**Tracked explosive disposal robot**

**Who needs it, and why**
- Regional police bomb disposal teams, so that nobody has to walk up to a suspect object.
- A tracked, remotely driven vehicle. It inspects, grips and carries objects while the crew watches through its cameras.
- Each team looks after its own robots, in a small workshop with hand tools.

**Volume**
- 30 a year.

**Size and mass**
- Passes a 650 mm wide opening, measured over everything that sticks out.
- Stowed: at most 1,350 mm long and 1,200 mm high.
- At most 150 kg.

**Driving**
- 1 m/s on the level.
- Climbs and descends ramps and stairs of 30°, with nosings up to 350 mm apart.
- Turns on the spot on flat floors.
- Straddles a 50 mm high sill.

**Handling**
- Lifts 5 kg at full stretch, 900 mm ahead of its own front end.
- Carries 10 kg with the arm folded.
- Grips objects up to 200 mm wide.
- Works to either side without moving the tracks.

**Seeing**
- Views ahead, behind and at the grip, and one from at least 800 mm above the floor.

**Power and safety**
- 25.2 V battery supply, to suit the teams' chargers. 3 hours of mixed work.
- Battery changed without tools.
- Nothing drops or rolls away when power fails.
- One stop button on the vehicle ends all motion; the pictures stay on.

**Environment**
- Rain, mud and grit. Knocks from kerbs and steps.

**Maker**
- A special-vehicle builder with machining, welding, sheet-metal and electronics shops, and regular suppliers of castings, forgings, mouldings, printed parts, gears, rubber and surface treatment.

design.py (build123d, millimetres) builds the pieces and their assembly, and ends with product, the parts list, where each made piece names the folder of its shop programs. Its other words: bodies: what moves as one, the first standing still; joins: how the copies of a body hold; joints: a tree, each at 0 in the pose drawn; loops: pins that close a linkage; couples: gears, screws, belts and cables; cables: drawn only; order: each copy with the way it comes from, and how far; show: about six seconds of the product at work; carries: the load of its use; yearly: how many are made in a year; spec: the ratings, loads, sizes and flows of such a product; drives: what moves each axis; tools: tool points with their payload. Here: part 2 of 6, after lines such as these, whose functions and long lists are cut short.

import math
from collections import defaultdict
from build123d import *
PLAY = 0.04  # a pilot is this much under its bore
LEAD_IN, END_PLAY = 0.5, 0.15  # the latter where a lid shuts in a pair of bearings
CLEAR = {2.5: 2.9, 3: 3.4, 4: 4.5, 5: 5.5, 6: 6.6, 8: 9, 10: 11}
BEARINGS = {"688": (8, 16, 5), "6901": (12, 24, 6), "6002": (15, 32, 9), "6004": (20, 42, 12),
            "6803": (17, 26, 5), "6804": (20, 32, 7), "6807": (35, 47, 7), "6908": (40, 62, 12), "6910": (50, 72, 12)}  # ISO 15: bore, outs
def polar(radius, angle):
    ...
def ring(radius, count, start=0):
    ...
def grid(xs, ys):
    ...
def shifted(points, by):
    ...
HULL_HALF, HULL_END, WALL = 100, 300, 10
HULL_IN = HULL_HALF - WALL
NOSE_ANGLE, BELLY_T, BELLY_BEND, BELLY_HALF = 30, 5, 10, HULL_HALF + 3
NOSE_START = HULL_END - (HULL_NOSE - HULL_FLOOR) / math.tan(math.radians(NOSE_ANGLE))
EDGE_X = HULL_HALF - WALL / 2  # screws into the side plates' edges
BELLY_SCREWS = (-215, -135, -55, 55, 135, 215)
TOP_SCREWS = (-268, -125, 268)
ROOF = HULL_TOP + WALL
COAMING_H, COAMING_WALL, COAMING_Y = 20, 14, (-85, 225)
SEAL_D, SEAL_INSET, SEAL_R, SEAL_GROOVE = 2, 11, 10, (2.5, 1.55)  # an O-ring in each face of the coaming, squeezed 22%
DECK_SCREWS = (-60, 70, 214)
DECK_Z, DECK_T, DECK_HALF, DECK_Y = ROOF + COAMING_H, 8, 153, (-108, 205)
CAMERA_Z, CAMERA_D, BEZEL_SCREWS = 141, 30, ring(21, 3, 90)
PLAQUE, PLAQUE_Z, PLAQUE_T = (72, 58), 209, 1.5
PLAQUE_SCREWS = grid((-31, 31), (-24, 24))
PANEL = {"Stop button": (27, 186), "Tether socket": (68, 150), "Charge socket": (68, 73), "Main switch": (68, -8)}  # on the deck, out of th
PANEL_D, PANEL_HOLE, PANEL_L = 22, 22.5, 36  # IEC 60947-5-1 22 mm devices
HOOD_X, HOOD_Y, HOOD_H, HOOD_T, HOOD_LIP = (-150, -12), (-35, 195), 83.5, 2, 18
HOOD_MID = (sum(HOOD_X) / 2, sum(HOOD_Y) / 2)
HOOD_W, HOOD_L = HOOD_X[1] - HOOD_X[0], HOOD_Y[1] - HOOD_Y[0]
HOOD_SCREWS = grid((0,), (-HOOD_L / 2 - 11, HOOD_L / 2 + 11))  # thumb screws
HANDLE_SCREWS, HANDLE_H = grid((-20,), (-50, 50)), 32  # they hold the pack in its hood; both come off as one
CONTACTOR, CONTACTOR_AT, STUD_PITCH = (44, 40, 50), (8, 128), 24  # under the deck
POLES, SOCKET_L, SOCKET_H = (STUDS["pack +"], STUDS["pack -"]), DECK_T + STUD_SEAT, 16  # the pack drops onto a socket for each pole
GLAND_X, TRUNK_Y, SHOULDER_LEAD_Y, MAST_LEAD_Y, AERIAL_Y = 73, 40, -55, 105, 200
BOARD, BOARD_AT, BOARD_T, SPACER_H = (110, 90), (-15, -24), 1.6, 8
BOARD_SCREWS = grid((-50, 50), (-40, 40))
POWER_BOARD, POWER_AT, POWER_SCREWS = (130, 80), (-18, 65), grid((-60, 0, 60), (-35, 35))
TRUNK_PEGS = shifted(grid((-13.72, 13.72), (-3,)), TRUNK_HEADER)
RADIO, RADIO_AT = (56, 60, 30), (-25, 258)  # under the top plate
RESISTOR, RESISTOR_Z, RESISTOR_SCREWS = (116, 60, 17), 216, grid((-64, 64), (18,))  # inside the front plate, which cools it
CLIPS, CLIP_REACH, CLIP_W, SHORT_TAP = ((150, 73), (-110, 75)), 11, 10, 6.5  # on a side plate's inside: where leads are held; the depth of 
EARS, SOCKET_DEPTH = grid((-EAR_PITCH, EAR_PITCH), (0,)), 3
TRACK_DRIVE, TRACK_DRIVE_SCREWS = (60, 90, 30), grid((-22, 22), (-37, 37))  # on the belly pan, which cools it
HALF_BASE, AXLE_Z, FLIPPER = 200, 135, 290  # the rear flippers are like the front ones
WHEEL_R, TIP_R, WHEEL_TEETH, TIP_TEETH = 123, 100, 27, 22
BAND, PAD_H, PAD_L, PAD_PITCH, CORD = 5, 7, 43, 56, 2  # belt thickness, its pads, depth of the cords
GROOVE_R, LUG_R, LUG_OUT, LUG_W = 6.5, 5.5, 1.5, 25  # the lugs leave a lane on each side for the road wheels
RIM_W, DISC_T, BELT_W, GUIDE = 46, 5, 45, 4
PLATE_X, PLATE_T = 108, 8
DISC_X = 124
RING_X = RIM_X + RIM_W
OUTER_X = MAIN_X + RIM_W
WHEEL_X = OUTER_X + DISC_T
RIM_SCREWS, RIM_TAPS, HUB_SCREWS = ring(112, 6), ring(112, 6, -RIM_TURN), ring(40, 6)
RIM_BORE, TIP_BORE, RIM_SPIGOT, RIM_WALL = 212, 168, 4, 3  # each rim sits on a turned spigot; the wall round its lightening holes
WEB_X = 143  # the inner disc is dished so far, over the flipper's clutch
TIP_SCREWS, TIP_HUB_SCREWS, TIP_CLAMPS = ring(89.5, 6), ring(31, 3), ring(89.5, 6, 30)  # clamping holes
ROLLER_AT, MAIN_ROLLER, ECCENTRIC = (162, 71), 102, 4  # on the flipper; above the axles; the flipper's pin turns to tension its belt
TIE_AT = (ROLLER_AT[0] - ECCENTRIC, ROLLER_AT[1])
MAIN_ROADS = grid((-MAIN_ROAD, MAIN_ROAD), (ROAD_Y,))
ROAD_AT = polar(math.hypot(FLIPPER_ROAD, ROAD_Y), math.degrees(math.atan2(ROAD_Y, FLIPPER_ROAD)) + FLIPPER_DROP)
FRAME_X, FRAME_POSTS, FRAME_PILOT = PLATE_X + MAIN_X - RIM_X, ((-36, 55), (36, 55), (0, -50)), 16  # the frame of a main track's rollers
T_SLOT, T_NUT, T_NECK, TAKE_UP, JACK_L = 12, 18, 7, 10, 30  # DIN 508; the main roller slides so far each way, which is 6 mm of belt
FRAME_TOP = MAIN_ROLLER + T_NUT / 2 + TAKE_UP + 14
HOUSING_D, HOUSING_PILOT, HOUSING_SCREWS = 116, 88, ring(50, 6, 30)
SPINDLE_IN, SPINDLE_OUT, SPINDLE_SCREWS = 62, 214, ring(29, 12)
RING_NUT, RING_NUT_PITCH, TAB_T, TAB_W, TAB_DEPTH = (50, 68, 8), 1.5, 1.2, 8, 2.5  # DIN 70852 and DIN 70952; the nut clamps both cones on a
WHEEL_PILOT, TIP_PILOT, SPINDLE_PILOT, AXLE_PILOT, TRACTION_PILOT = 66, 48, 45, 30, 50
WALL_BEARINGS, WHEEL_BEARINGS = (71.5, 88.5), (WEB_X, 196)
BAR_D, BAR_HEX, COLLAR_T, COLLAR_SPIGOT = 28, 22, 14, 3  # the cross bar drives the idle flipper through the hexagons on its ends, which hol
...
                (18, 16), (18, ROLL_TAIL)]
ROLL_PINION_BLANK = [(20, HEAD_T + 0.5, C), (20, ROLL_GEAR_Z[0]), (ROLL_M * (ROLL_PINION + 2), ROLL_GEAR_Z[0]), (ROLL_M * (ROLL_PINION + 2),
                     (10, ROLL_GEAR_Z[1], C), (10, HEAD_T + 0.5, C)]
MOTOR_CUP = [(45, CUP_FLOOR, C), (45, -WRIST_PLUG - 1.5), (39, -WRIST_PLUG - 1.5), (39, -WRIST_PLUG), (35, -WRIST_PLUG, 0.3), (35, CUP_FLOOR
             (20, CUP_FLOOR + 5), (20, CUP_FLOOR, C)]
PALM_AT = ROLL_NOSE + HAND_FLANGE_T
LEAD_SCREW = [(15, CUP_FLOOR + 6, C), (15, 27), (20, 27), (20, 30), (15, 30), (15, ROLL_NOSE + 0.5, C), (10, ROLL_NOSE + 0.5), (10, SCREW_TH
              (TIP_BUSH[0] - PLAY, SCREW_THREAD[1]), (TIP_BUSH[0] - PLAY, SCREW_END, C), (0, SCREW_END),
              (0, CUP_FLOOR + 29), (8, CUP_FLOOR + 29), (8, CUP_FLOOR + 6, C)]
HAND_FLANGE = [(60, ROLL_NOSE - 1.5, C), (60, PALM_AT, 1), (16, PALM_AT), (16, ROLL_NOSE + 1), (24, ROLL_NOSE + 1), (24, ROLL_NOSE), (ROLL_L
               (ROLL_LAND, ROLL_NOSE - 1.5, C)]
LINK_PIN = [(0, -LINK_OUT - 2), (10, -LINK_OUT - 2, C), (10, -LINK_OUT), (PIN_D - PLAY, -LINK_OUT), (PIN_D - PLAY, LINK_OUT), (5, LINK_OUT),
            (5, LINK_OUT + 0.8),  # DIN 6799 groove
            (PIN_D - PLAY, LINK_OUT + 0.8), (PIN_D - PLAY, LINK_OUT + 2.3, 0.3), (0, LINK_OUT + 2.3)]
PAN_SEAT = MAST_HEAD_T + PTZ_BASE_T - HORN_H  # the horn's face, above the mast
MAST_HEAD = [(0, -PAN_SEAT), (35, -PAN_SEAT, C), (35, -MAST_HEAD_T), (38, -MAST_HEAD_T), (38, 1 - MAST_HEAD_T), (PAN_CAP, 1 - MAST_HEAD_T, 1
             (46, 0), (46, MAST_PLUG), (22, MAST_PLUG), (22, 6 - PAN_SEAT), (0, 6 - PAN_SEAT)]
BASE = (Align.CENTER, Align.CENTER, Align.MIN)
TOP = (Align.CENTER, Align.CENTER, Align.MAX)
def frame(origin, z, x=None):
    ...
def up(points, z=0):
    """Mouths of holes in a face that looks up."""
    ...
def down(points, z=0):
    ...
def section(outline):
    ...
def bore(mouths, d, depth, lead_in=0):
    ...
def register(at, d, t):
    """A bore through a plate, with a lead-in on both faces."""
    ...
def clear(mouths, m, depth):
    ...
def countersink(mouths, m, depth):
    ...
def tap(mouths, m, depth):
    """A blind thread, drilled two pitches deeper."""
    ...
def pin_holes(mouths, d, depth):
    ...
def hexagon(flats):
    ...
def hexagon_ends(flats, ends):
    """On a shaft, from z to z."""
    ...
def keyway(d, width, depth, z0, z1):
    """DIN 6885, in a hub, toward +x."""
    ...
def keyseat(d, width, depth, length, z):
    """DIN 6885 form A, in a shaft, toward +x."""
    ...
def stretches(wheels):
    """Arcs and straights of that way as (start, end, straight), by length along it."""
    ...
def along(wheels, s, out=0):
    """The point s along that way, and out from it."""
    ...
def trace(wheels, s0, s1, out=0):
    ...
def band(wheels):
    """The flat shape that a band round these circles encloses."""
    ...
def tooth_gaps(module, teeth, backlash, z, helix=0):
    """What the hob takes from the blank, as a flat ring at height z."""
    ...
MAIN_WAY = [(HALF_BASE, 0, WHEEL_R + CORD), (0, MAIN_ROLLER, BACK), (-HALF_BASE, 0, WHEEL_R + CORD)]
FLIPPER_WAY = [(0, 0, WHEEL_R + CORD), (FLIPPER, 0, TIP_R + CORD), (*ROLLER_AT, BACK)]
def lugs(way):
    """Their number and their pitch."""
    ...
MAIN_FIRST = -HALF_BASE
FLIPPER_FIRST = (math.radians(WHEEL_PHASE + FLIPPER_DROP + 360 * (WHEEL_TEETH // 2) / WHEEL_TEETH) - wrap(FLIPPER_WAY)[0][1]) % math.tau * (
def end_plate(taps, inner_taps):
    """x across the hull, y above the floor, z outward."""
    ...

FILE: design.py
def make_front_plate():
    return end_plate(shifted(PLAQUE_SCREWS, (0, PLAQUE_Z)), shifted(RESISTOR_SCREWS, (0, RESISTOR_Z)))


def make_rear_plate():
    return end_plate([], [])


def make_plaque():
    with BuildPart() as plaque:
        with BuildSketch():
            RectangleRounded(*PLAQUE, 2)
        extrude(amount=PLAQUE_T)
        clear(up(PLAQUE_SCREWS, PLAQUE_T), 3, PLAQUE_T)
    return plaque.part


BELLY_SLOPE = 65  # from the corner of the side plates


def make_belly_pan():
    dy, dz = polar(BELLY_SLOPE, NOSE_ANGLE)
    with BuildPart() as pan:
        with BuildSketch(Plane.YZ):
            with BuildLine() as line:
                FilletPolyline((-NOSE_START - dy, dz), (-NOSE_START, 0), (NOSE_START, 0), (NOSE_START + dy, dz), radius=BELLY_BEND)
                offset(amount=BELLY_T, side=Side.RIGHT)
            make_face()
        extrude(amount=BELLY_HALF, both=True)
        clear(up(grid((-EDGE_X, EDGE_X), BELLY_SCREWS)), 5, BELLY_T)
        countersink(down(TRACK_DRIVE_SCREWS, -BELLY_T), 4, BELLY_T)
    return pan.part


def hatch(inset, r=8):
    """The coaming's outside, or a line so far inside it."""
    return Pos(0, sum(COAMING_Y) / 2) * band([(x * (HULL_HALF - inset - r), y * ((COAMING_Y[1] - COAMING_Y[0]) / 2 - inset - r), r) for x,
                                              y in ((1, -1), (1, 1), (-1, 1), (-1, -1))])


def make_top_plate():
    with BuildPart() as plate:
        Box(2 * HULL_HALF, 2 * HULL_END, WALL, align=BASE)
        extrude(hatch(COAMING_WALL), WALL, dir=(0, 0, 1), mode=Mode.SUBTRACT)
        bore(up([(0, TURRET_Y)], WALL), TURRET_PILOT, WALL, LEAD_IN)
        countersink(down([(x, TURRET_Y + y) for x, y in TURRET_SCREWS]), 6, WALL)
        clear(up(grid((-EDGE_X, EDGE_X), TOP_SCREWS + DECK_SCREWS), WALL), 5, WALL)
        tap(down(shifted(EARS, RADIO_AT)), 4, SHORT_TAP)
    return plate.part


def make_coaming():
    wide, deep = SEAL_GROOVE
    outer, inner = (hatch(SEAL_INSET - by, SEAL_R + by).outer_wire() for by in (wide / 2, -wide / 2))
    with BuildPart() as coaming:
        extrude(hatch(0), COAMING_H, dir=(0, 0, 1))
        extrude(hatch(COAMING_WALL), COAMING_H, dir=(0, 0, 1), mode=Mode.SUBTRACT)
        clear(up(grid((-EDGE_X, EDGE_X), DECK_SCREWS), COAMING_H), 5, COAMING_H)
        for z in (0, COAMING_H - deep):
            extrude(Pos(0, 0, z) * Face(outer, [inner]), deep, dir=(0, 0, 1), mode=Mode.SUBTRACT)
    return coaming.part


def make_deck():
    with BuildPart() as deck:
        with BuildSketch() as outline:
            Polygon((-DECK_HALF, DECK_Y[0]), (DECK_HALF, DECK_Y[0]), (DECK_HALF, DECK_Y[1]), (HULL_HALF, DECK_Y[1]), (HULL_HALF, COAMING_Y[1]),
                    (-HULL_HALF, COAMING_Y[1]), (-HULL_HALF, DECK_Y[1]), (-DECK_HALF, DECK_Y[1]), align=None)
            fillet(outline.vertices(), 5)
            with Locations((0, TURRET_Y)):
                Circle(TURRET_D / 2 + 2, mode=Mode.SUBTRACT)
        extrude(amount=DECK_T)
        countersink(up(grid((-EDGE_X, EDGE_X), DECK_SCREWS), DECK_T), 5, DECK_T)
        bore(up([*POLES, *PANEL.values()], DECK_T), PANEL_HOLE, DECK_T)
        bore(up([(GLAND_X, TRUNK_Y)], DECK_T), 16, DECK_T)
        bore(up([(GLAND_X, y) for y in (SHOULDER_LEAD_Y, MAST_LEAD_Y, AERIAL_Y)], DECK_T), 12, DECK_T)
        bore(up(shifted(MAST_FOOT_SCREWS, MAST_AT), DECK_T), 6, DECK_T)
        bore(up(shifted(HOOD_SCREWS, HOOD_MID), DECK_T), 8, DECK_T)
        bore(up(shifted(EARS, CONTACTOR_AT), DECK_T), 4, DECK_T)
        bore(up(shifted(BOARD_SCREWS, BOARD_AT) + shifted(POWER_SCREWS, POWER_AT), DECK_T), 3, DECK_T)
    return deck.part


def folded(points, t, plane, half):
    """A strip of sheet, bent at one thickness inside, along points on its middle."""
    with BuildPart(mode=Mode.PRIVATE) as strip:
        with BuildSketch(plane):
            with BuildLine():
                line = FilletPolyline(*points, radius=1.5 * t, mode=Mode.PRIVATE)
                sides = [line.wire().offset_2d(t / 2, side=side, closed=False) for side in (Side.LEFT, Side.RIGHT)]
                add(sides)
                for end in (0, 1):
                    Line(sides[0] @ end, min((sides[1] @ 0, sides[1] @ 1), key=lambda p: (p - sides[0] @ end).length))
            make_face()
        extrude(amount=half, both=True)
    return strip.part


def make_battery_hood():
    t, x, y, top = HOOD_T, HOOD_W / 2 - HOOD_T / 2, HOOD_L / 2 - HOOD_T / 2, HOOD_H + HOOD_T / 2
    lip = HOOD_L / 2 + HOOD_LIP
    with BuildPart() as hood:
        add(folded([(-lip, t / 2), (-y, t / 2), (-y, top), (y, top), (y, t / 2), (lip, t / 2)], t, Plane.YZ, HOOD_W / 2 - 2.5 * t))
        add(folded([(-x, 0.5), (-x, top), (x, top), (x, 0.5)], t, Plane.XZ, HOOD_L / 2 - 2.5 * t))
        clear(up(HOOD_SCREWS, t) + up(HANDLE_SCREWS, HOOD_H + t), 5, t)
    return hood.part


def make_camera_bezel():
    with BuildPart() as bezel:
        revolve(section(BEZEL))
        countersink(up(BEZEL_SCREWS, 6), 3, 6)
    return bezel.part


def circuit_board(size, screws, pegs=()):
    with BuildPart() as board:
        Box(*size, BOARD_T, align=BASE)
        bore(up(screws, BOARD_T), 3.2, BOARD_T)
        if pegs:
            bore(up(pegs, BOARD_T), 3, BOARD_T)
    return board.part


def make_control_board():
    return circuit_board(BOARD, BOARD_SCREWS)


def make_power_board():
    return circuit_board(POWER_BOARD, POWER_SCREWS, TRUNK_PEGS)


def make_driver_board():
    with BuildPart() as board:
        with BuildSketch():
            RectangleRounded(*DRIVER, 2)
            with Locations(grid((0,), (-DRIVER[1] / 2, DRIVER[1] / 2))):
                SlotCenterToCenter(DRIVER[1] - 2 * BOX_SCREWS[1][1], DRIVER_NOTCH, rotation=90, mode=Mode.SUBTRACT)
        extrude(amount=BOARD_T)
        bore(up(DRIVER_SCREWS, BOARD_T), 3.2, BOARD_T)
    return board.part


# ---- Running gear; z of these pieces is the distance from the middle of the hull
def turned(outline):
    with BuildPart() as piece:
        revolve(section(outline))
    return piece.part


def make_hub_housing():
    with BuildPart() as housing:
        revolve(section(HUB_HOUSING))
        bore(up(HOUSING_SCREWS, HULL_IN), 6, 12)
    return housing.part


def make_flipper_housing():
    with BuildPart() as housing:
        revolve(section(FLIPPER_HOUSING))
        tap(up(HOUSING_SCREWS, HULL_IN), 6, 12)
        tap(down(ring(SPLINE_R, 8, FLIPPER_MOTOR_ANGLE + 22.5), FLIPPER_SPLINE + SPLINE_W), 5, 14)
    return housing.part


TAB_GROOVE = (SPINDLE_IN - TAB_W / 2, WALL_BEARINGS[0])  # between the centres of its ends


def make_spindle():
    groove = Plane((0, RING_NUT[0] / 2 - TAB_DEPTH, 0), x_dir=(0, 0, 1), z_dir=(0, 1, 0))
    with BuildPart() as spindle:
        revolve(section(SPINDLE))
        tap(up(SPINDLE_SCREWS, SPINDLE_FACE), 6, 10)
        tap(down(CUP_SCREWS, SPINDLE_IN), 8, 14)
        pin_holes(down(CUP_PINS, SPINDLE_IN), 6, CUP_PIN_IN + 2)
        extrude(groove * band([(z, 0, TAB_W / 2) for z in TAB_GROOVE]), TAB_DEPTH + 1, dir=(0, 1, 0), mode=Mode.SUBTRACT)
    return spindle.part


def flipper_plate(seat, taps, outside):
    """outside: gives the mouths of holes in the face that looks away from the hull."""
    with BuildPart() as plate:
        extrude(band([(0, 0, PLATE_R), (*ROAD_AT, 16), (FLIPPER, 0, 38), (*TIE_AT, 18)]), PLATE_T, dir=(0, 0, 1))
        register((0, 0), seat, PLATE_T)
        register((FLIPPER, 0), AXLE_PILOT, PLATE_T)
        bore(up(taps, PLATE_T), 6, PLATE_T)
        countersink(outside(shifted(COLLAR_SCREWS, (FLIPPER, 0))), 6, PLATE_T)
        clear(up([TIE_AT], PLATE_T), 8, PLATE_T)
        clear(up([ROAD_AT], PLATE_T), 10, PLATE_T)
    return plate.part


def make_flipper_plate():
    return flipper_plate(PLATE_BUSH, CLUTCH_SCREWS, lambda holes: up(holes, PLATE_T))


def make_idle_flipper_plate():
    return flipper_plate(LAND_D, IDLE_SCREWS, down)


def make_idle_hub():
    with BuildPart() as hub:
        revolve(section(IDLE_HUB))
        clear(up(SPINDLE_SCREWS[::2] + IDLE_SCREWS, SPINDLE_FACE + CLUTCH_T), 6, LINING[2] + CLUTCH_T)
    return hub.part


def make_clutch_disc():
    with BuildPart() as disc_:
        Cylinder(LINING[1] / 2, CLUTCH_T, align=BASE)
        bore(down([(0, 0)]), SPINDLE_PILOT, CLUTCH_T, LEAD_IN)
        clear(up(SPINDLE_SCREWS, CLUTCH_T), 6, CLUTCH_T)
    return disc_.part


def make_pressure_ring():
    inside_, outside, t = PRESSURE_RING
    with BuildPart() as ring_:
        Cylinder(outside / 2, t, align=BASE)
        bore(up([(0, 0)], t), inside_, t)
        clear(up(CLUTCH_SCREWS, t), 6, t)
    return ring_.part


def make_track_frame():
    """x along the hull and y above the axles. A jack screw in its top edge pushes the roller's nut down the slot."""
    right = [(*MAIN_ROADS[1], 18), (*FRAME_POSTS[1], 17), (12, FRAME_TOP - 6, 6)]
    with BuildPart() as plate:
        with BuildSketch():
            add(band(right + [(-x, y, r) for x, y, r in right[::-1]]))
            with Locations((0, MAIN_ROLLER)):
                RectangleRounded(T_SLOT, T_NUT + 2 * TAKE_UP + 4, 2, mode=Mode.SUBTRACT)
            with Locations((0, 5)):
                Circle(34, mode=Mode.SUBTRACT)
        extrude(amount=PLATE_T)
        bore(up(FRAME_POSTS, PLATE_T), FRAME_PILOT, PLATE_T)
        clear(up(MAIN_ROADS, PLATE_T), 10, PLATE_T)
        bore([frame((0, FRAME_TOP, PLATE_T / 2), (0, 1, 0))], 5, 13)
    return plate.part


def make_frame_post():
    return turned(FRAME_POST)


def make_wheel_hub():
    with BuildPart() as hub:
        revolve(section(WHEEL_HUB))
        tap(up(HUB_SCREWS, OUTER_X) + down(HUB_SCREWS, HUB_X), 5, 14)
    return hub.part


def make_wheel_spacer():
    return turned(WHEEL_SPACER)


def toothed_rim(outline, radius, teeth, taps, screws):
    """Each tooth that has no screw by it has a lightening hole, which the discs close."""
    inside_ = min(p[0] for p in outline) / 2
    d = radius - inside_ - 2 * RIM_WALL + 1
    hollows = [p for p in ring(radius - RIM_WALL - d / 2, teeth, 180 / teeth) if min(math.dist(p, q) for q in taps + screws) > d / 2 + 5]
    with BuildPart() as rim:
        revolve(section(outline))
        bore(up(ring(radius + LUG_OUT, teeth), RIM_W), 2 * GROOVE_R, RIM_W)
        bore(up(hollows, RIM_W), d, RIM_W)
        tap(up(taps, RIM_W) + down(taps), 5, 16)
        clear(up(screws, RIM_W), 5, RIM_W)
    return rim.part


def make_wheel_rim():
    return toothed_rim(WHEEL_RIM, WHEEL_R, WHEEL_TEETH, RIM_TAPS, RIM_SCREWS)


def make_tip_rim():
    return toothed_rim(TIP_RIM, TIP_R, TIP_TEETH, TIP_SCREWS, TIP_CLAMPS)


WHEEL_WINDOWS, TIP_WINDOWS = (ring(75, 6, 30), 50), (ring(62, 6, 30), 32)  # places and diameter


def outer_disc(radius, middle, windows, sunk, holes=()):
    """A wheel's side, which stands proud of the rim to guide the belt. holes: places and diameter."""
    with BuildPart() as side:
        Cylinder(radius + GUIDE, DISC_T, align=BASE)
        bore(down([(0, 0)]), middle, DISC_T, LEAD_IN)
        for places, d in (windows, *holes):
            bore(up(places, DISC_T), d, DISC_T)
        countersink(up(sunk, DISC_T), 5, DISC_T)
    return side.part


def make_inner_disc():
    with BuildPart() as side:
        revolve(section(INNER_DISC))
        bore(up(WHEEL_WINDOWS[0], HUB_X), WHEEL_WINDOWS[1], DISC_T)
        clear(down(RIM_SCREWS, DISC_X) + down(HUB_SCREWS, WEB_X), 5, DISC_T)
    return side.part


def make_outer_disc():
    """It passes over the heads of the rim's own screws, so the rim stays on when a track is changed."""
    return outer_disc(WHEEL_R, WHEEL_PILOT, WHEEL_WINDOWS, RIM_TAPS, [(HUB_SCREWS, CLEAR[5]), (RIM_SCREWS, 10)])


def make_middle_ring():
    with BuildPart() as ring_:
        revolve(section(MIDDLE_RING))
        clear(up(RIM_SCREWS, DISC_T), 5, DISC_T)
    return ring_.part


def make_inner_tip_disc():
    with BuildPart() as side:
        revolve(section(TIP_DISH))
        clear(down(TIP_SCREWS, DISC_X), 5, DISC_T)
        clear(down(TIP_HUB_SCREWS, DISH_X), 5, DISC_X - DISH_X)
    return side.part


def make_outer_tip_disc():
    return outer_disc(TIP_R, TIP_PILOT, TIP_WINDOWS, TIP_SCREWS + TIP_HUB_SCREWS)


def make_hub_cap():
    with BuildPart() as cap:
        Cylinder(HUB_CAP_D / 2, DISC_T, align=BASE)
        countersink(up(HUB_SCREWS, DISC_T), 5, DISC_T)
    return cap.part


def make_drive_dog():
    with BuildPart() as dog:
        revolve(section(DRIVE_DOG))
        extrude(Pos(0, 0, DOG_X[0]) * hexagon(HEX), DOG_X[1] - DOG_X[0], dir=(0, 0, 1), mode=Mode.SUBTRACT)
        countersink(up(HUB_SCREWS, WHEEL_X + DISC_T), 5, DISC_T)
    return dog.part


def make_half_shaft():
    with BuildPart() as shaft:
        revolve(section(HALF_SHAFT))
        hexagon_ends(HEX - HEX_PLAY, HEX_ENDS)
        tap(down([(0, 0)], SHAFT_X[0]) + up([(0, 0)], SHAFT_X[1]), 8, 16)
    return shaft.part


GEAR_PLAY, KEY_L = 0.15, 28
HUB_KEYWAY, SHAFT_KEYSEAT = (20, 6, 2.8), (20, 6, 3.5, KEY_L)  # DIN 6885: shaft, width, depth


def spur_gear(blank, teeth, circle, d):
    """With six lightening holes."""
    revolve(section(blank))
    extrude(tooth_gaps(GEAR_M, teeth, GEAR_PLAY, 0), GEAR_W, dir=(0, 0, 1), mode=Mode.SUBTRACT)
    bore(up(ring(circle, 6, 30), GEAR_W), d, GEAR_W)


def make_axle_gear():
    with BuildPart() as gear:
        spur_gear(AXLE_GEAR, GEAR_TEETH, 33, 22)
        extrude(hexagon(HEX), GEAR_W, dir=(0, 0, 1), mode=Mode.SUBTRACT)
    return gear.part


def make_traction_pinion():
    with BuildPart() as pinion:
        spur_gear(PINION, PINION_TEETH, 30, 18)
        keyway(*HUB_KEYWAY, 0, PINION_L)
    return pinion.part


def motor_plate_outline(more=0):
    return band([(0, 0, 45 + more), *[(*p, 13 + more) for p in POSTS]])


def make_motor_plate():
    with BuildPart() as plate:
        extrude(motor_plate_outline(), MOTOR_PLATE_T, dir=(0, 0, 1))
        bore(down([(0, 0)]), TRACTION_PILOT, MOTOR_PLATE_T, LEAD_IN)
        bore(down(POSTS), POST_D, POST_SEAT)
        countersink(up(POSTS, MOTOR_PLATE_T), 8, MOTOR_PLATE_T)
        countersink(down(TRACTION_SCREWS), 6, MOTOR_PLATE_T)
    return plate.part


GEAR_CASE_H, GEAR_CASE_EAR = HULL_IN - MOTOR_PLATE_X - MOTOR_PLATE_T + GEAR_CASE_WALL, 5


def make_gear_case():
    """With side plate and motor plate it shuts in a final drive and its EP 2 grease. The axle is at the origin, and z = 0 on the side plate."""
    def outline(more):
        gear, pinion = (GEAR_M * (teeth + 2) / 2 + GEAR_CASE_ROOM + more for teeth in (GEAR_TEETH, PINION_TEETH))
        return band([(0, 0, gear), *[(*p, 13.3 + more) for p in shifted(POSTS, TRACTION_AT)], (*TRACTION_AT, pinion)])
    with BuildPart() as case:
        with BuildSketch():
            with Locations(GEAR_CASE_SCREWS):
                Circle(9)
        extrude(amount=GEAR_CASE_EAR)
        extrude(outline(GEAR_CASE_WALL), GEAR_CASE_H, dir=(0, 0, 1))
        extrude(outline(0), GEAR_CASE_H - GEAR_CASE_WALL, dir=(0, 0, 1), mode=Mode.SUBTRACT)
        extrude(Pos(*TRACTION_AT) * motor_plate_outline(0.3), GEAR_CASE_H, dir=(0, 0, 1), mode=Mode.SUBTRACT)
        bore(up([(0, 0)], GEAR_CASE_H), 25, GEAR_CASE_WALL)  # round the washer on the half shaft
        clear(up(GEAR_CASE_SCREWS, GEAR_CASE_EAR), 4, GEAR_CASE_EAR)
    return case.part


def make_motor_post():
    with BuildPart() as post:
        revolve(section(POST))
        tap(up([(0, 0)], POST_L) + down([(0, 0)]), 8, 20)
    return post.part


def make_tip_hub():
    with BuildPart() as hub:
        revolve(section(TIP_HUB))
        tap(up(TIP_HUB_SCREWS, RING_X) + down(TIP_HUB_SCREWS, DISC_X), 5, 14)
    return hub.part


def make_tip_axle():
    return turned(TIP_AXLE)


def make_axle_cap():
    return turned(AXLE_CAP)


def make_bar_collar():
    with BuildPart() as collar:
        revolve(section(BAR_COLLAR))
        extrude(hexagon(BAR_HEX), COLLAR_L, dir=(0, 0, 1), mode=Mode.SUBTRACT)
        bore(up(COLLAR_SCREWS, COLLAR_T), 6, COLLAR_T)
    return collar.part

def make_cross_bar():
    with BuildPart() as bar:
        revolve(section(CROSS_BAR))
        hexagon_ends(BAR_HEX - HEX_PLAY, BAR_ENDS)
        tap(up([(0, 0)], BAR_HALF) + down([(0, 0)], -BAR_HALF), 10, 25)
    return bar.part


def make_tie_bar():
    with BuildPart() as bar:
        revolve(section(TIE_BAR))
        tap(up([(0, 0)], PLATE_X) + down([(0, 0)], -PLATE_X), 8, 20)
    return bar.part


def make_roller():
    return turned(ROLLER)


def make_road_wheel():
    return turned(ROAD_WHEEL)


def make_road_wheel_pin():
    return turned(ROAD_PIN)


def eccentric_pin(outline):
    with BuildPart() as pin:
        revolve(section(outline))
        bore(up([(-ECCENTRIC, 0)], outline[-1][1]), 8.4, outline[-1][1] - outline[0][1])
        bore([frame((14, 0, outline[0][1] + 4.6), (1, 0, 0))], 5, 9)  # for the bar that turns it
    return pin.part


def make_flipper_roller_pin():
    return eccentric_pin(FLIPPER_PIN)


def make_main_roller_pin():
    return turned(MAIN_PIN)


def belt(way, first):
    """A bought endless track, as it lies on its wheels: pads outside, lugs inside. The way is that of its cords."""
    length, (count, pitch) = stretches(way)[-1][1], lugs(way)
    pads, low, high, outside = round(length / PAD_PITCH), BAND - CORD, BAND + PAD_H - CORD, []
    for k in range(pads):
        a, b, c = (first + k * length / pads + s for s in (-PAD_L / 2, PAD_L / 2, length / pads - PAD_L / 2))
        outside += [Edge.make_line(along(way, a - 1.5, low), along(way, a, high)), *trace(way, a, b, high),
                    Edge.make_line(along(way, b, high), along(way, b + 1.5, low)), *trace(way, b + 1.5, c - 1.5, low)]
    half, teeth = math.sqrt(LUG_R ** 2 - LUG_OUT ** 2), []
    for s in (first + k * pitch for k in range(count)):
        a, b, root = along(way, s - half, -CORD), along(way, s + half, -CORD), along(way, s, low - 1)
        teeth.append(Face(Wire([Edge.make_three_point_arc(a, along(way, s, LUG_OUT - LUG_R - CORD), b), Edge.make_line(b, root), Edge.make_line(root, a)])))
    with BuildPart() as track:
        extrude(Face(Wire(outside), [Wire(trace(way, 0, length, -CORD))]), BELT_W, dir=(0, 0, 1))
        extrude(Pos(0, 0, (BELT_W - LUG_W) / 2) * Sketch(teeth), LUG_W, dir=(0, 0, 1))
    return track.part


def make_main_track():
    return belt(MAIN_WAY, MAIN_FIRST)


def make_flipper_track():
    return belt(FLIPPER_WAY, FLIPPER_FIRST)


# ---- Worm drive; z = 0 is the face that the case stands on. The case is packed with synthetic gear grease, which its sealed bearings and the lid keep in
WORM_Z = CASE_T / 2
MOTOR_FACE = frame((CASE_R, WORM_Y, WORM_Z), (1, 0, 0), (0, -1, 0))
WAVE_KEY, WAVE_KEY_Z, PIN_SEAT = 12, WAVE_Z[1] - 8, 2.98
SMALL_KEYWAY, SMALL_KEYSEAT = (WAVE_SEAT, 3, 1.4), (WAVE_SEAT, 3, 1.8, WAVE_KEY)  # DIN 6885


def make_worm_case():
    with BuildPart() as case:
        with BuildSketch() as outline:
            Circle(CASE_R)
            with Locations((CASE_BACK, 0)):
                Rectangle(CASE_R - CASE_BACK, CASE_TOP, align=Align.MIN)
            fillet(outline.vertices().group_by(Axis.Y)[-1].sort_by(Axis.X)[0], 10)
            fillet(outline.vertices().filter_by(lambda v: abs(v.X - CASE_BACK) < 0.01).sort_by(Axis.Y)[0], 10)
        extrude(amount=CASE_T)
        top = up([(0, 0)], CASE_T)
        bore(top, CASE_BORE, CASE_T - 9, LEAD_IN)
        bore(top, SEAT_6901, CASE_T - 3)
        bore(down([(0, 0)]), CASE_PILOT, CASE_T, LEAD_IN)
        clear(up(CASE_SCREWS, CASE_T), 5, CASE_T)
        bore([MOTOR_FACE], SERVO_PILOT, 2.6, LEAD_IN)
        bore([MOTOR_FACE], SEAT_6803, CASE_R - HUB_JOURNAL[1])
        bore([MOTOR_FACE], 23, CASE_R + 18)
        bore([MOTOR_FACE], SEAT_688, CASE_R + 23)
        bore([MOTOR_FACE], 13, CASE_R + 25)
        tap([MOTOR_FACE * at for at in up(SERVO_SCREWS)], 3, 7)
        tap([frame((x, CASE_TOP, z), (0, 1, 0)) for x, z in COVER_SCREWS], 4, 8)
    return case.part


def make_case_lid():
    with BuildPart() as lid:
        revolve(section(CASE_LID))
        clear(up(CASE_SCREWS, LID_T), 5, LID_T)
    return lid.part


WORM_SET_SCREW = frame((-WORM_HUB_D / 2, 0, WORM_SET), (-1, 0, 0))
WORM_GAP = WORM_LEAD / 2 + WORM_PLAY  # at the pitch line
WORM_GAP_ROOT = WORM_GAP - 2.5 * WORM_M * math.tan(math.radians(20))


def make_worm():
    r0, r1 = WORM_ROOT / 2, WORM_TIP / 2 + 0.3
    wide = WORM_GAP_ROOT / 2 + (r1 - r0) * math.tan(math.radians(20))
    gap = Face(Wire.make_polygon([(r0, 0, -WORM_GAP_ROOT / 2), (r1, 0, -wide), (r1, 0, wide), (r0, 0, WORM_GAP_ROOT / 2)]))
    turn = Solid.sweep(gap, Edge.make_helix(WORM_LEAD, WORM_LEAD, WORM_D / 2), is_frenet=True)
    with BuildPart() as worm:
        revolve(section(WORM))
        for k in range(-3, 3):
            add(Pos(0, 0, k * WORM_LEAD) * turn, mode=Mode.SUBTRACT)
        bore([WORM_SET_SCREW], 4, WORM_HUB_D / 2)
    return worm.part


def make_worm_wheel():
    # Bought with its worm as a matched set; the throated teeth, which touch the worm along a line, are drawn helical
    twist = 360 * WHEEL_W * math.tan(math.radians(WORM_HELIX)) / (WORM_LEAD * WORM_TEETH)
    gaps = Rot(0, 0, -twist / 2) * tooth_gaps(WORM_M, WORM_TEETH, WHEEL_PLAY, -WHEEL_W / 2, WORM_HELIX)
    with BuildPart() as wheel:
        revolve(section(WORM_WHEEL))
        add(Solid.extrude_linear_with_rotation(gaps, (0, 0, 0), (0, 0, WHEEL_W), twist), mode=Mode.SUBTRACT)
        bore([frame((12, 0, WHEEL_PIN), (1, 0, 0))], 3, 24)
    return wheel.part


def wave_shaft(reach):
    with BuildPart() as shaft:
        revolve(section(input_shaft(reach)))
        keyseat(*SMALL_KEYSEAT, WAVE_KEY_Z - reach)
        bore([frame((7, 0, WORM_Z + WHEEL_PIN), (1, 0, 0))], PIN_SEAT, 14)
        tap(down([(0, 0)], WAVE_Z[0] + 0.3 - reach), 4, 9)
    return shaft.part


def make_short_input_shaft():
    return wave_shaft(INPUT_PLATE_T)


def make_long_input_shaft():
    return wave_shaft(JOINT_REACH)


def make_input_plate():
    with BuildPart() as plate:
        revolve(section(INPUT_PLATE))
        countersink(up(SPLINE_SCREWS[UNDER_CASE:]), 5, INPUT_PLATE_T)
        bore(up(SPLINE_SCREWS[:UNDER_CASE]), 9.5, INPUT_PLATE_T)
        bore(up(CASE_SCREWS), 5, INPUT_PLATE_T)
    return plate.part


def make_neck():
    with BuildPart() as neck:
        revolve(section(NECK))
        clear(up(NECK_SCREWS), 8, NECK_T)
        bore(up(NECK_SCREWS), 14, 9)
        tap(up(CASE_SCREWS), 5, 10)
    return neck.part


MOTOR_SOCKET = Pos(CASE_R + SERVO_SOCKET[0], WORM_Y, WORM_Z + SERVO_SOCKET[1])
COVER_OUTLET = Pos(CASE_R + SERVO_SOCKET[0], WORM_Y, CASE_T + COVER_ROOM + COVER_WALL)  # the motor's plug goes in through a grommet here


COVER_INSIDE = (2 * (CASE_TOP - WORM_Y), CASE_T + 2 * COVER_ROOM)


def across_cover(x):
    return Plane((x, WORM_Y, WORM_Z), x_dir=(0, 1, 0), z_dir=(1, 0, 0))


def on_cover(places, depth=0):
    return [frame((x, CASE_TOP + COVER_WALL - depth, z), (0, 1, 0)) for x, z in places]


def make_motor_cover():
    with BuildPart() as cover:
        with BuildSketch(across_cover(CASE_R)):
            RectangleRounded(*(size + 2 * COVER_WALL for size in COVER_INSIDE), 3)
            Rectangle(*COVER_INSIDE, mode=Mode.SUBTRACT)
        extrude(amount=COVER_END - CASE_R - COVER_WALL)
        with Locations((0, CASE_TOP, 0)):
            Box(CASE_R, COVER_WALL, CASE_T, align=Align.MIN)
        bore([COVER_OUTLET], 16, COVER_WALL)
        clear(on_cover(COVER_SCREWS), 4, COVER_WALL)
        clear(on_cover(END_CAP_SCREWS), 3, COVER_WALL)
    return cover.part


def make_cover_cap():
    seam, reach = across_cover(COVER_END - COVER_WALL), COVER_INSIDE[0] / 2 - SADDLE_GAP
    with BuildPart() as cap:
        with BuildSketch(seam):
            RectangleRounded(*(size + 2 * COVER_WALL for size in COVER_INSIDE), 3)
        extrude(amount=COVER_WALL)
        chamfer(cap.faces().sort_by(Axis.X)[-1].edges(), 1.5)
        for side, length, play in zip((1, -1), SADDLES, (0, 0.3)):
            with BuildSketch(seam):
                with Locations((side * (SADDLE_GAP + reach / 2 - play), 0)):
                    RectangleRounded(reach, COVER_INSIDE[1] - 0.6, 1)
                Circle(SERVO_D / 2 + 0.3, mode=Mode.SUBTRACT)
            extrude(amount=-length)
        bore(on_cover(END_CAP_SCREWS, COVER_WALL), PILOT_D, reach)
    return cap.part


# ---- Turret; z is the height above the floor
def make_turret_base():
    with BuildPart() as base:
        revolve(section(TURRET_BASE))
        tap(down(TURRET_SCREWS, ROOF), 6, 13)
        tap(down(ring(SPLINE_R, 8, TURRET_MOTOR_ANGLE + 22.5), TURRET_SPLINE_Z + SPLINE_W), 5, 14)
        tap(up(SLEW_OUTER, SLEW_Z), 5, 13)
    return base.part


TABLE_SINK = 12


def cheek_seats(ys, z):
    """Mouths of holes in the two faces that a joint's cheeks are screwed to."""
    return [frame((side * CHEEK_X, y, z), (side, 0, 0)) for side in (-1, 1) for y in ys]


def cheek_holes(screws, pins, z):
    tap(cheek_seats(screws, z), 8, 15)
    pin_holes(cheek_seats(pins, z), 8, PIN_IN + 2)


def make_turret_table():
    with BuildPart() as table:
        revolve(section(TURRET_TABLE))
        with BuildSketch(Plane.XY.offset(TABLE_Z + TABLE_T)):
            Circle(TABLE_D)
            RectangleRounded(2 * CHEEK_X, 2 * CHEEK_R, 2, mode=Mode.SUBTRACT)
        extrude(amount=TABLE_BLOCK, mode=Mode.SUBTRACT)
        clear(up(SLEW_INNER, TABLE_TOP), 5, TABLE_TOP - SLEW_TOP)
        bore(up(SLEW_INNER, TABLE_TOP), 10, TABLE_SINK)
        tap(down(CUP_SCREWS, TABLE_HUB), 8, 14)
        cheek_holes(TABLE_SCREWS, TABLE_PINS, TABLE_TOP - TABLE_BLOCK / 2)
    return table.part


# ---- Pitch joints; z is the joint's axis, toward its drive
BARREL_SEAT = frame((BARREL_FLAT, 0, 0), (1, 0, 0), (0, 0, 1))


def make_barrel():
    with BuildPart() as barrel:
        revolve(section(BARREL))
        with Locations(BARREL_SEAT):
            Box(BARREL_D, BARREL_D, 10, align=BASE, mode=Mode.SUBTRACT)
        bore([BARREL_SEAT * at for at in up(FOOT_SCREWS)], 6, 15)
        tap(up(CAP_SCREWS, BARREL_HALF) + down(CAP_SCREWS, -BARREL_HALF), 5, 13)
        bore(up(SPLINE_SCREWS, BARREL_SPLINE - SPLINE_W), 5, 14)
    return barrel.part


def make_barrel_cap():
    with BuildPart() as cap:
        revolve(section(BARREL_CAP))
        clear(up(CAP_SCREWS, CAP_FLANGE), 5, CAP_FLANGE)
    return cap.part


def make_trunnion():
    with BuildPart() as trunnion:
        revolve(section(TRUNNION))
        bore(up(CUP_SCREWS), 8, TRUNNION_L)
        pin_holes(up(CUP_PINS) + down(CUP_PINS, -TRUNNION_L), 6, TRUNNION_L)
    return trunnion.part


def cheek(length, half, row, screws, pins):
    """The joint's axis is at the origin, and the foot toward +x."""
    with BuildPart() as plate:
        extrude(band([(0, 0, CHEEK_R), (length - 2, 2 - half, 2), (length - 2, half - 2, 2)]), CHEEK_T, dir=(0, 0, 1))
        register((0, 0), CHEEK_PILOT, CHEEK_T)
        clear(up(CUP_SCREWS + grid((row,), screws), CHEEK_T), 8, CHEEK_T)
        pin_holes(up(grid((row,), pins), CHEEK_T), 8, CHEEK_T)
        pin_holes(up(CUP_PINS, CHEEK_T), 6, CHEEK_T)
    return plate.part


FEET = {  # from the axis to the row of a cheek's screws and pins, and these
    "Shoulder cheek": (SHOULDER_Z - TABLE_TOP + TABLE_BLOCK / 2, TABLE_SCREWS, TABLE_PINS),
    "Elbow cheek": (FORK + FORK_T / 2, FORK_SCREWS, FORK_PINS),
    "Wrist cheek": (WRIST_FORK + FORK_T / 2, FORK_SCREWS, FORK_PINS)}


def make_shoulder_cheek():
    return cheek(SHOULDER_Z - TABLE_Z - TABLE_T - 0.5, CHEEK_R, *FEET["Shoulder cheek"])


def make_elbow_cheek():
    return cheek(FORK + FORK_T, TUBE / 2, *FEET["Elbow cheek"])


def make_wrist_cheek():
    return cheek(WRIST_START, TUBE / 2, *FEET["Wrist cheek"])


# ---- Links; z runs along them
def tube_faces(z, half=TUBE / 2, across=PLUG_SCREWS):
    return [frame((x, side * half, z), (0, side, 0)) for side in (-1, 1) for x in across]


def tube_side(z, side, half=TUBE / 2):
    return frame((side * half, 0, z), (side, 0, 0))


PLUG_PLAY = 0.3  # in an extruded tube
PLUG = TUBE - 2 * TUBE_WALL - PLUG_PLAY


def arm_plug():
    """What goes into an arm tube, from z = 0."""
    with BuildSketch() as outline:
        RectangleRounded(PLUG, PLUG, 4)
    extrude(outline.sketch, PLUG_L)
    tap(tube_faces(PLUG_SCREW, PLUG / 2), 6, 10)


def make_link_foot():
    with BuildPart() as foot:
        with BuildSketch():
            RectangleRounded(2 * BARREL_HALF - 0.4, TUBE, 3)
        extrude(amount=-FOOT_T)
        arm_plug()
        bore(up([(0, 0)], PLUG_L), 28, PLUG_L + FOOT_T)
        clear(up(FOOT_SCREWS), 6, FOOT_T)
    return foot.part


def make_fork_foot():
    with BuildPart() as foot:
        Box(2 * CHEEK_X, TUBE, FORK_T, align=TOP)
        arm_plug()
        bore(up([(0, 0)], PLUG_L), 28, PLUG_L + 10)
        cheek_holes(FORK_SCREWS, FORK_PINS, -FORK_T / 2)
    return foot.part


def box_section(w, h, wall, r, length):
    with BuildSketch() as outline:
        RectangleRounded(w, h, r)
        if r > wall:
            RectangleRounded(w - 2 * wall, h - 2 * wall, r - wall, mode=Mode.SUBTRACT)
        else:
            Rectangle(w - 2 * wall, h - 2 * wall, mode=Mode.SUBTRACT)
    extrude(outline.sketch, length)


def arm_tube(length, glands):
    box_section(TUBE, TUBE, TUBE_WALL, TUBE_R, length)
    clear(tube_faces(PLUG_SCREW) + tube_faces(length - PLUG_SCREW), 6, TUBE_WALL)
    for z, side, d in glands:
        bore([tube_side(z, side)], d, TUBE_WALL)


UPPER_GLANDS = ((TUBE_GLAND, 1, 16), (UPPER_TUBE - TUBE_GLAND, 1, 16), (TUBE_GLAND, -1, 12))
SPLITTER_SEAT, SPLITTER_SCREWS = frame((TRUNK_X, TUBE / 2, SPLITTER_AT), (0, 1, 0), (1, 0, 0)), grid((0,), (-SPLITTER_WINDOW / 2 - 6, SPLITTER_WINDOW / 2 + 6))
SPLITTER_SOCKETS = [frame((0, end * SPLITTER[1] / 2, -depth), (0, end, 0)) for end, depth in ((1, TUBE / 2), (-1, TUBE / 2), (1, 13))]  # trunk in, trunk out, elbow
FORE_GLANDS = ((TUBE_GLAND, 1, 16), (FORE_TUBE - TUBE_GLAND, 1, 16))


def make_upper_arm_tube():
    with BuildPart() as tube:
        arm_tube(UPPER_TUBE, UPPER_GLANDS)
        with BuildSketch(Plane(SPLITTER_SEAT)):
            RectangleRounded(SPLITTER[0] + 4, SPLITTER_WINDOW, 6)
        extrude(amount=-TUBE_WALL, mode=Mode.SUBTRACT)
        bore([SPLITTER_SEAT * at for at in up(SPLITTER_SCREWS)], 4, TUBE_WALL)
    return tube.part


def make_forearm_tube():
    with BuildPart() as tube:
        arm_tube(FORE_TUBE, FORE_GLANDS)
    return tube.part


# ---- Wrist; z runs along it and -y is its top
WRIST_PLUG_W = WRIST_W - 2 * TUBE_WALL - PLUG_PLAY


def wrist_faces(z, half):
    return [frame((x, side * half, z), (0, side, 0)) for x, side in WRIST_SCREWS]


def shroud_seat(z):
    with BuildSketch(Plane.XY.offset(z)) as seat:
        with Locations(ROLL_AT):
            RectangleRounded(SHROUD + 0.3, SHROUD + 0.3, 3.2)
    extrude(seat.sketch, SHROUD_SEAT, mode=Mode.SUBTRACT)


def make_wrist_foot():
    with BuildPart() as foot:
        with BuildSketch() as outline:
            Rectangle(2 * CHEEK_X, TUBE)
            with Locations((0, HEAD_Y[0] / 2)):
                RectangleRounded(HEAD_W, -HEAD_Y[0], 5)
            fillet([v for v in outline.vertices() if abs(v.Y + TUBE / 2) < 0.01 and abs(v.X) < CHEEK_X - 1], 6)
        extrude(amount=-FORK_T)
        with BuildSketch():
            RectangleRounded(WRIST_PLUG_W, PLUG, 4)
        extrude(amount=WRIST_PLUG)
        bore(up([(0, 0)], WRIST_PLUG), 42, WRIST_PLUG + 12)
        shroud_seat(-SHROUD_SEAT)
        bore(up([ROLL_AT], -SHROUD_SEAT), 22, FORK_T - SHROUD_SEAT)
        tap(down(GLAND_PLATE_SCREWS, -FORK_T), 4, 8)
        tap(wrist_faces(WRIST_SCREW, PLUG / 2), 6, 10)
        cheek_holes(FORK_SCREWS, FORK_PINS, -FORK_T / 2)
    return foot.part


def make_gland_plate():
    with BuildPart() as plate:
        with BuildSketch():
            with Locations((0, GLAND_PLATE_Y)):
                RectangleRounded(*GLAND_PLATE[:2], 4)
        extrude(amount=GLAND_PLATE[2])
        bore(down([ROLL_AT]), 12, GLAND_PLATE[2])
        clear(down(GLAND_PLATE_SCREWS), 4, GLAND_PLATE[2])
    return plate.part


WRIST_BOXES = [(BOX_AT[0] - WRIST_START, -1), (BOX_AT[1] - WRIST_START, -1), (BOX_AT[0] - WRIST_START, 1)]
BOX_LEAD = 12  # the way into the wrist tube, ahead of a box's middle


def box_frame(z, side):
    return frame((side * WRIST_W / 2, 0, z), (side, 0, 0), (0, 0, 1))


def make_wrist_tube():
    with BuildPart() as tube:
        box_section(WRIST_W, TUBE, TUBE_WALL, WRIST_R, WRIST_TUBE)
        clear(wrist_faces(WRIST_SCREW, TUBE / 2) + wrist_faces(WRIST_TUBE - WRIST_SCREW, TUBE / 2), 6, TUBE_WALL)
        for z, side in WRIST_BOXES:
            bore([box_frame(z, side) * at for at in up(BOX_SCREWS)], RIVET_NUT, TUBE_WALL)
            bore([box_frame(z, side) * Pos(BOX_LEAD, 0)], 16, TUBE_WALL)
    return tube.part


def head_outline():
    return Pos(0, sum(HEAD_Y) / 2) * band([(x * (HEAD_W / 2 - 8), y * ((HEAD_Y[1] - HEAD_Y[0]) / 2 - 8), 8) for x, y in ((1, -1), (1, 1), (-1, 1), (-1, -1))])


def make_wrist_head():
    with BuildPart() as head:
        extrude(head_outline(), HEAD_T, dir=(0, 0, 1))
        with BuildSketch():
            RectangleRounded(WRIST_PLUG_W, PLUG, 4)
        extrude(amount=-WRIST_PLUG)
        bore(up([(0, 0)], HEAD_T) + down([(0, 0)], -WRIST_PLUG), SEAT_6807, BEARINGS["6807"][2], 0.3)
        bore(up([(0, 0)], HEAD_T), 42, HEAD_T + WRIST_PLUG)
        shroud_seat(0)
        bore(down([ROLL_AT], SHROUD_SEAT), GEARMOTOR_PILOT, HEAD_T, LEAD_IN)
        clear(up(shifted(GEARMOTOR_SCREWS, ROLL_AT), HEAD_T), 3, HEAD_T)
        bore(up(HEAD_SCREWS, HEAD_T), 4, HEAD_T)
        tap(wrist_faces(-WRIST_SCREW, PLUG / 2), 6, 10)
    return head.part


BRACKET_T, GEAR_POCKET, ROLL_OPENING = 6, ROLL_GEAR_Z[1] - HEAD_T + 1, ROLL_LAND + 3


def make_roll_gear_cover():
    """Packed with grease, and with the bracket of the gripper camera; z = 0 on the wrist head."""
    x, y = WRIST_CAMERA_AT
    with BuildPart() as cover:
        extrude(head_outline(), GEARBOX_T, dir=(0, 0, 1))
        with BuildSketch(Plane.XY.offset(GEARBOX_T - BRACKET_T)) as bracket:
            add(head_outline())
            with Locations((x, y + 6)):
                RectangleRounded(WRIST_CAMERA[0], WRIST_CAMERA[1] + 12, 5)
            fillet([v for v in bracket.vertices() if abs(abs(v.X - x) - WRIST_CAMERA[0] / 2) < 0.01 and v.Y > y], 6)
        extrude(amount=BRACKET_T)
        extrude(band([(0, 0, ROLL_GEAR_D / 2 + 2), (*ROLL_AT, 22.5)]), GEAR_POCKET, dir=(0, 0, 1), mode=Mode.SUBTRACT)
        bore(up([(0, 0)], GEARBOX_T), ROLL_OPENING, GEARBOX_T)
        bore(up([(0, 0)], GEARBOX_T), ROLL_SEAT, ROLL_SEAL_W, LEAD_IN)
        bore(up([WRIST_CAMERA_AT], GEARBOX_T), 25, BRACKET_T)
        clear(up(HEAD_SCREWS, GEARBOX_T), 4, GEARBOX_T)
        clear(up(shifted(WRIST_CAMERA_SCREWS, WRIST_CAMERA_AT), GEARBOX_T), 3, BRACKET_T)
    return cover.part


SHROUD_L = WRIST_TUBE + 2 * SHROUD_SEAT - 0.2


def make_roll_motor_shroud():
    with BuildPart() as shroud:
        box_section(SHROUD, SHROUD, SHROUD_WALL, SHROUD_R, SHROUD_L)
    return shroud.part


def radial(radius, angles, z):
    return [frame((*polar(radius, a), z), (*polar(1, a), 0)) for a in angles]


CUP_HOLDS, CUP_ACCESS, ROLL_PLAY = (0, 180), (90,), 0.1


def make_roll_spindle():
    with BuildPart() as spindle:
        revolve(section(ROLL_SPINDLE))
        extrude(tooth_gaps(ROLL_M, ROLL_TEETH, ROLL_PLAY, ROLL_GEAR_Z[0]), ROLL_GEAR_Z[1] - ROLL_GEAR_Z[0], dir=(0, 0, 1), mode=Mode.SUBTRACT)
        tap(up(HAND_SCREWS, ROLL_NOSE), 5, 10)
        bore(radial(17.5, CUP_HOLDS, CUP_SCREW), 4, 12)
        bore(radial(17.5, CUP_ACCESS, CUP_SCREW), 5.5, 12)
    return spindle.part


PINION_SET, ROLL_KEY_Z = 18.3, 23


def make_roll_pinion():
    with BuildPart() as pinion:
        revolve(section(ROLL_PINION_BLANK))
        extrude(tooth_gaps(ROLL_M, ROLL_PINION, ROLL_PLAY, ROLL_GEAR_Z[0]), ROLL_GEAR_Z[1] - ROLL_GEAR_Z[0], dir=(0, 0, 1), mode=Mode.SUBTRACT)
        keyway(*SMALL_KEYWAY, HEAD_T + 0.5, ROLL_GEAR_Z[1])
        bore(radial(10, (180,), PINION_SET), 4, 10)
    return pinion.part


def make_motor_cup():
    with BuildPart() as cup:
        revolve(section(MOTOR_CUP))
        clear(up(GEARMOTOR_SCREWS, CUP_FLOOR + 5), 3, 5)
        clear(radial(22.5, CUP_HOLDS, CUP_SCREW), 4, 8)
        bore(radial(22.5, CUP_ACCESS, CUP_SCREW), 5.5, 8)
    return cup.part


def make_lead_screw():
    with BuildPart() as screw:
        revolve(section(LEAD_SCREW))
        bore(radial(7.5, CUP_ACCESS, CUP_SCREW), 4, 7.5)
    return screw.part


def make_hand_flange():
    with BuildPart() as flange:
        revolve(section(HAND_FLANGE))
        clear(up(HAND_SCREWS, PALM_AT), 5, HAND_FLANGE_T)
        countersink(down(PALM_SCREWS, ROLL_NOSE), 5, HAND_FLANGE_T)
    return flange.part


BOX_OUTLET = frame((12, TUBE / 2, 19), (0, 1, 0))
FUSE_SEAT = frame((-TUBE / 2, 0, WRIST_FUSES_AT), (-1, 0, 0), (0, 0, 1))


def make_driver_box():
    with BuildPart() as box:
        box_section(TUBE, TUBE, TUBE_WALL, TUBE_R, BOX_L - 2 * GASKET_GAP)
        bore([BOX_OUTLET], 12, TUBE_WALL)
    return box.part


def make_plug_box():
    with BuildPart() as box:
        box_section(TUBE, TUBE, TUBE_WALL, TUBE_R, PLUG_BOX_L - 2 * GASKET_GAP)
        clear([FUSE_SEAT * at for at in up(WRIST_FUSE_SCREWS)], 4, TUBE_WALL)
    return box.part


def make_box_gasket():
    with BuildPart() as gasket:
        box_section(TUBE, TUBE, TUBE_WALL, TUBE_R, GASKET_T)
    return gasket.part


def box_lid(holes, sizes):
    with BuildPart() as lid:
        with BuildSketch():
            RectangleRounded(TUBE, TUBE, TUBE_R)
        extrude(amount=BOX_LID_T)
        clear(up(BOX_SCREWS, BOX_LID_T), 5, BOX_LID_T)
        for mouth, d in zip(up(holes, BOX_LID_T), sizes):
            bore([mouth], d, BOX_LID_T)
    return lid.part


def make_driver_lid():
    return box_lid(DRIVER_SCREWS, (3, 3))


def make_plug_lid():
    return box_lid(PLUG_HOLES, (20, 12))


# ---- Gripper
OUTER_PIVOT = (INNER_PIVOT[0] + LINK_OFFSET[0], INNER_PIVOT[1] + LINK_OFFSET[1])
NUT_Y = INNER_PIVOT[1] + CRANK_PIN[1]
PALM_PIVOTS, FINGER_PIVOTS = [(side * x, y) for side in (-1, 1) for x, y in (INNER_PIVOT, OUTER_PIVOT)], [(0, 0), LINK_OFFSET]
PALM_FRONT = frame((0, WINDOW_Y[1] + BRIDGE, PALM_T / 2), (0, 1, 0))

def make_palm():
    half = [(30, 0), (OUTER_PIVOT[0] + 9, OUTER_PIVOT[1] - 10), (OUTER_PIVOT[0] + 9, OUTER_PIVOT[1] + 6), (WINDOW + 12, WINDOW_Y[1] - 12),
            (WINDOW + 10, WINDOW_Y[1] + BRIDGE)]
    with BuildPart() as palm:
        with BuildSketch() as outline:
            Polygon(*half, *[(-x, y) for x, y in half[::-1]], align=None)
            fillet(outline.vertices().filter_by(lambda v: v.Y > 1), 6)
            with Locations((0, sum(WINDOW_Y) / 2)):
                RectangleRounded(2 * WINDOW, WINDOW_Y[1] - WINDOW_Y[0], WINDOW_R, mode=Mode.SUBTRACT)
        extrude(amount=PALM_T)
        bore(up(PALM_PIVOTS, PALM_T), BUSH_D, PALM_T)
        clear([frame((0, 0, PALM_T / 2), (0, -1, 0))], 10, WINDOW_Y[0])
        bore([PALM_FRONT], TIP_BUSH[1], BRIDGE, LEAD_IN)
        tap([frame((x, 0, PALM_T / 2), (0, -1, 0)) for x, _ in PALM_SCREWS], 5, 11)
    return palm.part


NUT_HALF, NUT_SLOT = WINDOW - NUT_PLAY / 2, INNER_PIVOT[0] - CRANK_R - 0.5


def make_crosshead():
    with BuildPart() as nut:
        with BuildSketch():
            RectangleRounded(2 * NUT_HALF, NUT_H, NUT_R)
            with Locations([(side * (NUT_SLOT + 20), 0) for side in (-1, 1)]):
                SlotCenterToCenter(40, PIN_D + PLAY, mode=Mode.SUBTRACT)
        extrude(amount=PALM_T)
        bore([frame((0, NUT_H / 2, PALM_T / 2), (0, 1, 0))], 10, NUT_H)
    return nut.part


def link(ends):
    with BuildPart() as plate:
        for end in ends:
            extrude(band([(0, 0, LINK_W / 2), (*end, LINK_W / 2 if end[1] > 0 else 6.5)]), LINK_T, dir=(0, 0, 1))
        bore(up([(0, 0), *ends], LINK_T), PIN_D, LINK_T)
    return plate.part


def make_crank():
    return link([(0, LINK_L), CRANK_PIN])


def make_parallel_link():
    return link([(0, LINK_L)])


JAW_STEP = (JAW_W - PALM_T) / 2
JAW_FLANKS = [Pos(JAW_ROOT, JAW_MID) * Rot(0, 0, side * JAW_VEE) * frame((0, side * (JAW_PAD[0] / 2 + 3), 0), (-1, 0, 0), (0, 1, 0)) for side in (-1, 1)]


def make_finger():
    x, y = LINK_OFFSET
    with BuildPart() as finger:
        with BuildSketch(Plane.XY.offset(-JAW_STEP)) as outline:
            Polygon((-JAW_IN + 4, -6), (x - 2, y - 11), (x + 12, y - 3), (x + 4, 6), (0, 28), (-JAW_IN + 7, JAW_L), (-JAW_IN, JAW_L), (JAW_ROOT, JAW_MID),
                    (-JAW_IN, JAW_START), (-JAW_IN, 4), align=None)
            fillet(outline.vertices().filter_by(lambda v: 20 < v.Y < 40), 10)
            fillet(outline.vertices().filter_by(lambda v: v.X > 1 - JAW_IN and not 10 < v.Y < JAW_L - 1), 4)
        extrude(amount=JAW_W)
        with Locations([(0, JAW_START, z) for z in (-JAW_STEP, PALM_T)]):
            Box(LINK_L, LINK_L, JAW_STEP, align=(Align.CENTER, Align.MAX, Align.MIN), mode=Mode.SUBTRACT)
        bore(up(FINGER_PIVOTS, PALM_T), BUSH_D, PALM_T)
    return finger.part


def make_jaw_pad():
    with BuildPart() as pad:
        Box(*JAW_PAD, align=BASE)
    return pad.part


def make_link_pin():
    return turned(LINK_PIN)


# ---- Mast; the camera looks toward +y
MAST_IN = MAST - 2 * MAST_WALL - PLUG_PLAY


def mast_faces(z, half):
    return [frame((side * half, 0, z), (side, 0, 0)) for side in (-1, 1)]


MAST_OUTLETS = [frame((0, MAST / 2, z), (0, 1, 0)) for z in MAST_GLANDS]


def make_mast():
    with BuildPart() as mast:
        box_section(MAST, MAST, MAST_WALL, MAST_R, MAST_L)
        clear(mast_faces(MAST_PLUG / 2, MAST / 2) + mast_faces(MAST_L - MAST_PLUG / 2, MAST / 2), 6, MAST_WALL)
        bore(MAST_OUTLETS, 12, MAST_WALL)
    return mast.part


def make_mast_foot():
    with BuildPart() as foot:
        with BuildSketch():
            RectangleRounded(*MAST_FOOT, 5)
        extrude(amount=-MAST_FOOT_T)
        with BuildSketch():
            RectangleRounded(MAST_IN, MAST_IN, 3)
        extrude(amount=MAST_PLUG)
        tap(mast_faces(MAST_PLUG / 2, MAST_IN / 2), 6, 11)
        clear(up(MAST_FOOT_SCREWS), 6, MAST_FOOT_T)
    return foot.part


def make_mast_head():
    """Its spigot carries the pan bearing; z points down the mast."""
    with BuildPart() as head:
        revolve(section(MAST_HEAD))
        with BuildSketch():
            Circle(PAN_CAP)
            RectangleRounded(MAST_IN, MAST_IN, 3, mode=Mode.SUBTRACT)
        extrude(amount=MAST_PLUG, mode=Mode.SUBTRACT)
        bore(mast_faces(MAST_PLUG / 2, MAST_IN / 2), 6, 8)
        clear(down(HORN_SCREWS, -PAN_SEAT), 2.5, 6)
    return head.part


PAN_POCKET = PTZ_BASE_T - PAN_FLOOR


def make_pan_plate():
    with BuildPart() as plate:
        with BuildSketch():
            RectangleRounded(PTZ_W, PTZ_D, 20)
        extrude(amount=PTZ_BASE_T)
        bore(down([(0, 0)]), PAN_BORE, BEARINGS["6807"][2], LEAD_IN)
        bore(down([(0, 0)]), 44, PAN_POCKET)
        bore(down([(0, 0)]), HORN_D + 1.5, PTZ_BASE_T)
        bore(down([PTZ_LEAD]), 12, PTZ_BASE_T)
        clear(down(PTZ_SCREWS), 3, PTZ_BASE_T)
        bore(down(PTZ_SCREWS), 6.5, PAN_POCKET)
        countersink(down(PAN_SCREWS[:2], PAN_POCKET), 2.5, PAN_FLOOR)
        countersink(down(PAN_SCREWS[2:]), 2.5, PTZ_BASE_T)
        tap(up(shifted(HEAD_BLOCK_SCREWS, HEAD_BLOCK_AT), PTZ_BASE_T), 3, 7)
    return plate.part


TILT_AXIS = frame((0, 0, PTZ_TILT), (1, 0, 0), (0, 1, 0))
PILOT_D, PILOT_L = 2.2, 13  # for ST2.9 screws


def boss_roots(hollow, bosses, radius):
    """Where screw bosses meet the wall."""
    on_boss = lambda p: any(abs(math.dist((p.X, p.Y), at) - radius) < 0.001 for at in bosses)
    return [v for v in hollow.vertices() if on_boss(v) and not all(on_boss(e @ 0.5) for e in hollow.edges() if e.distance_to(v) < 0.001)]
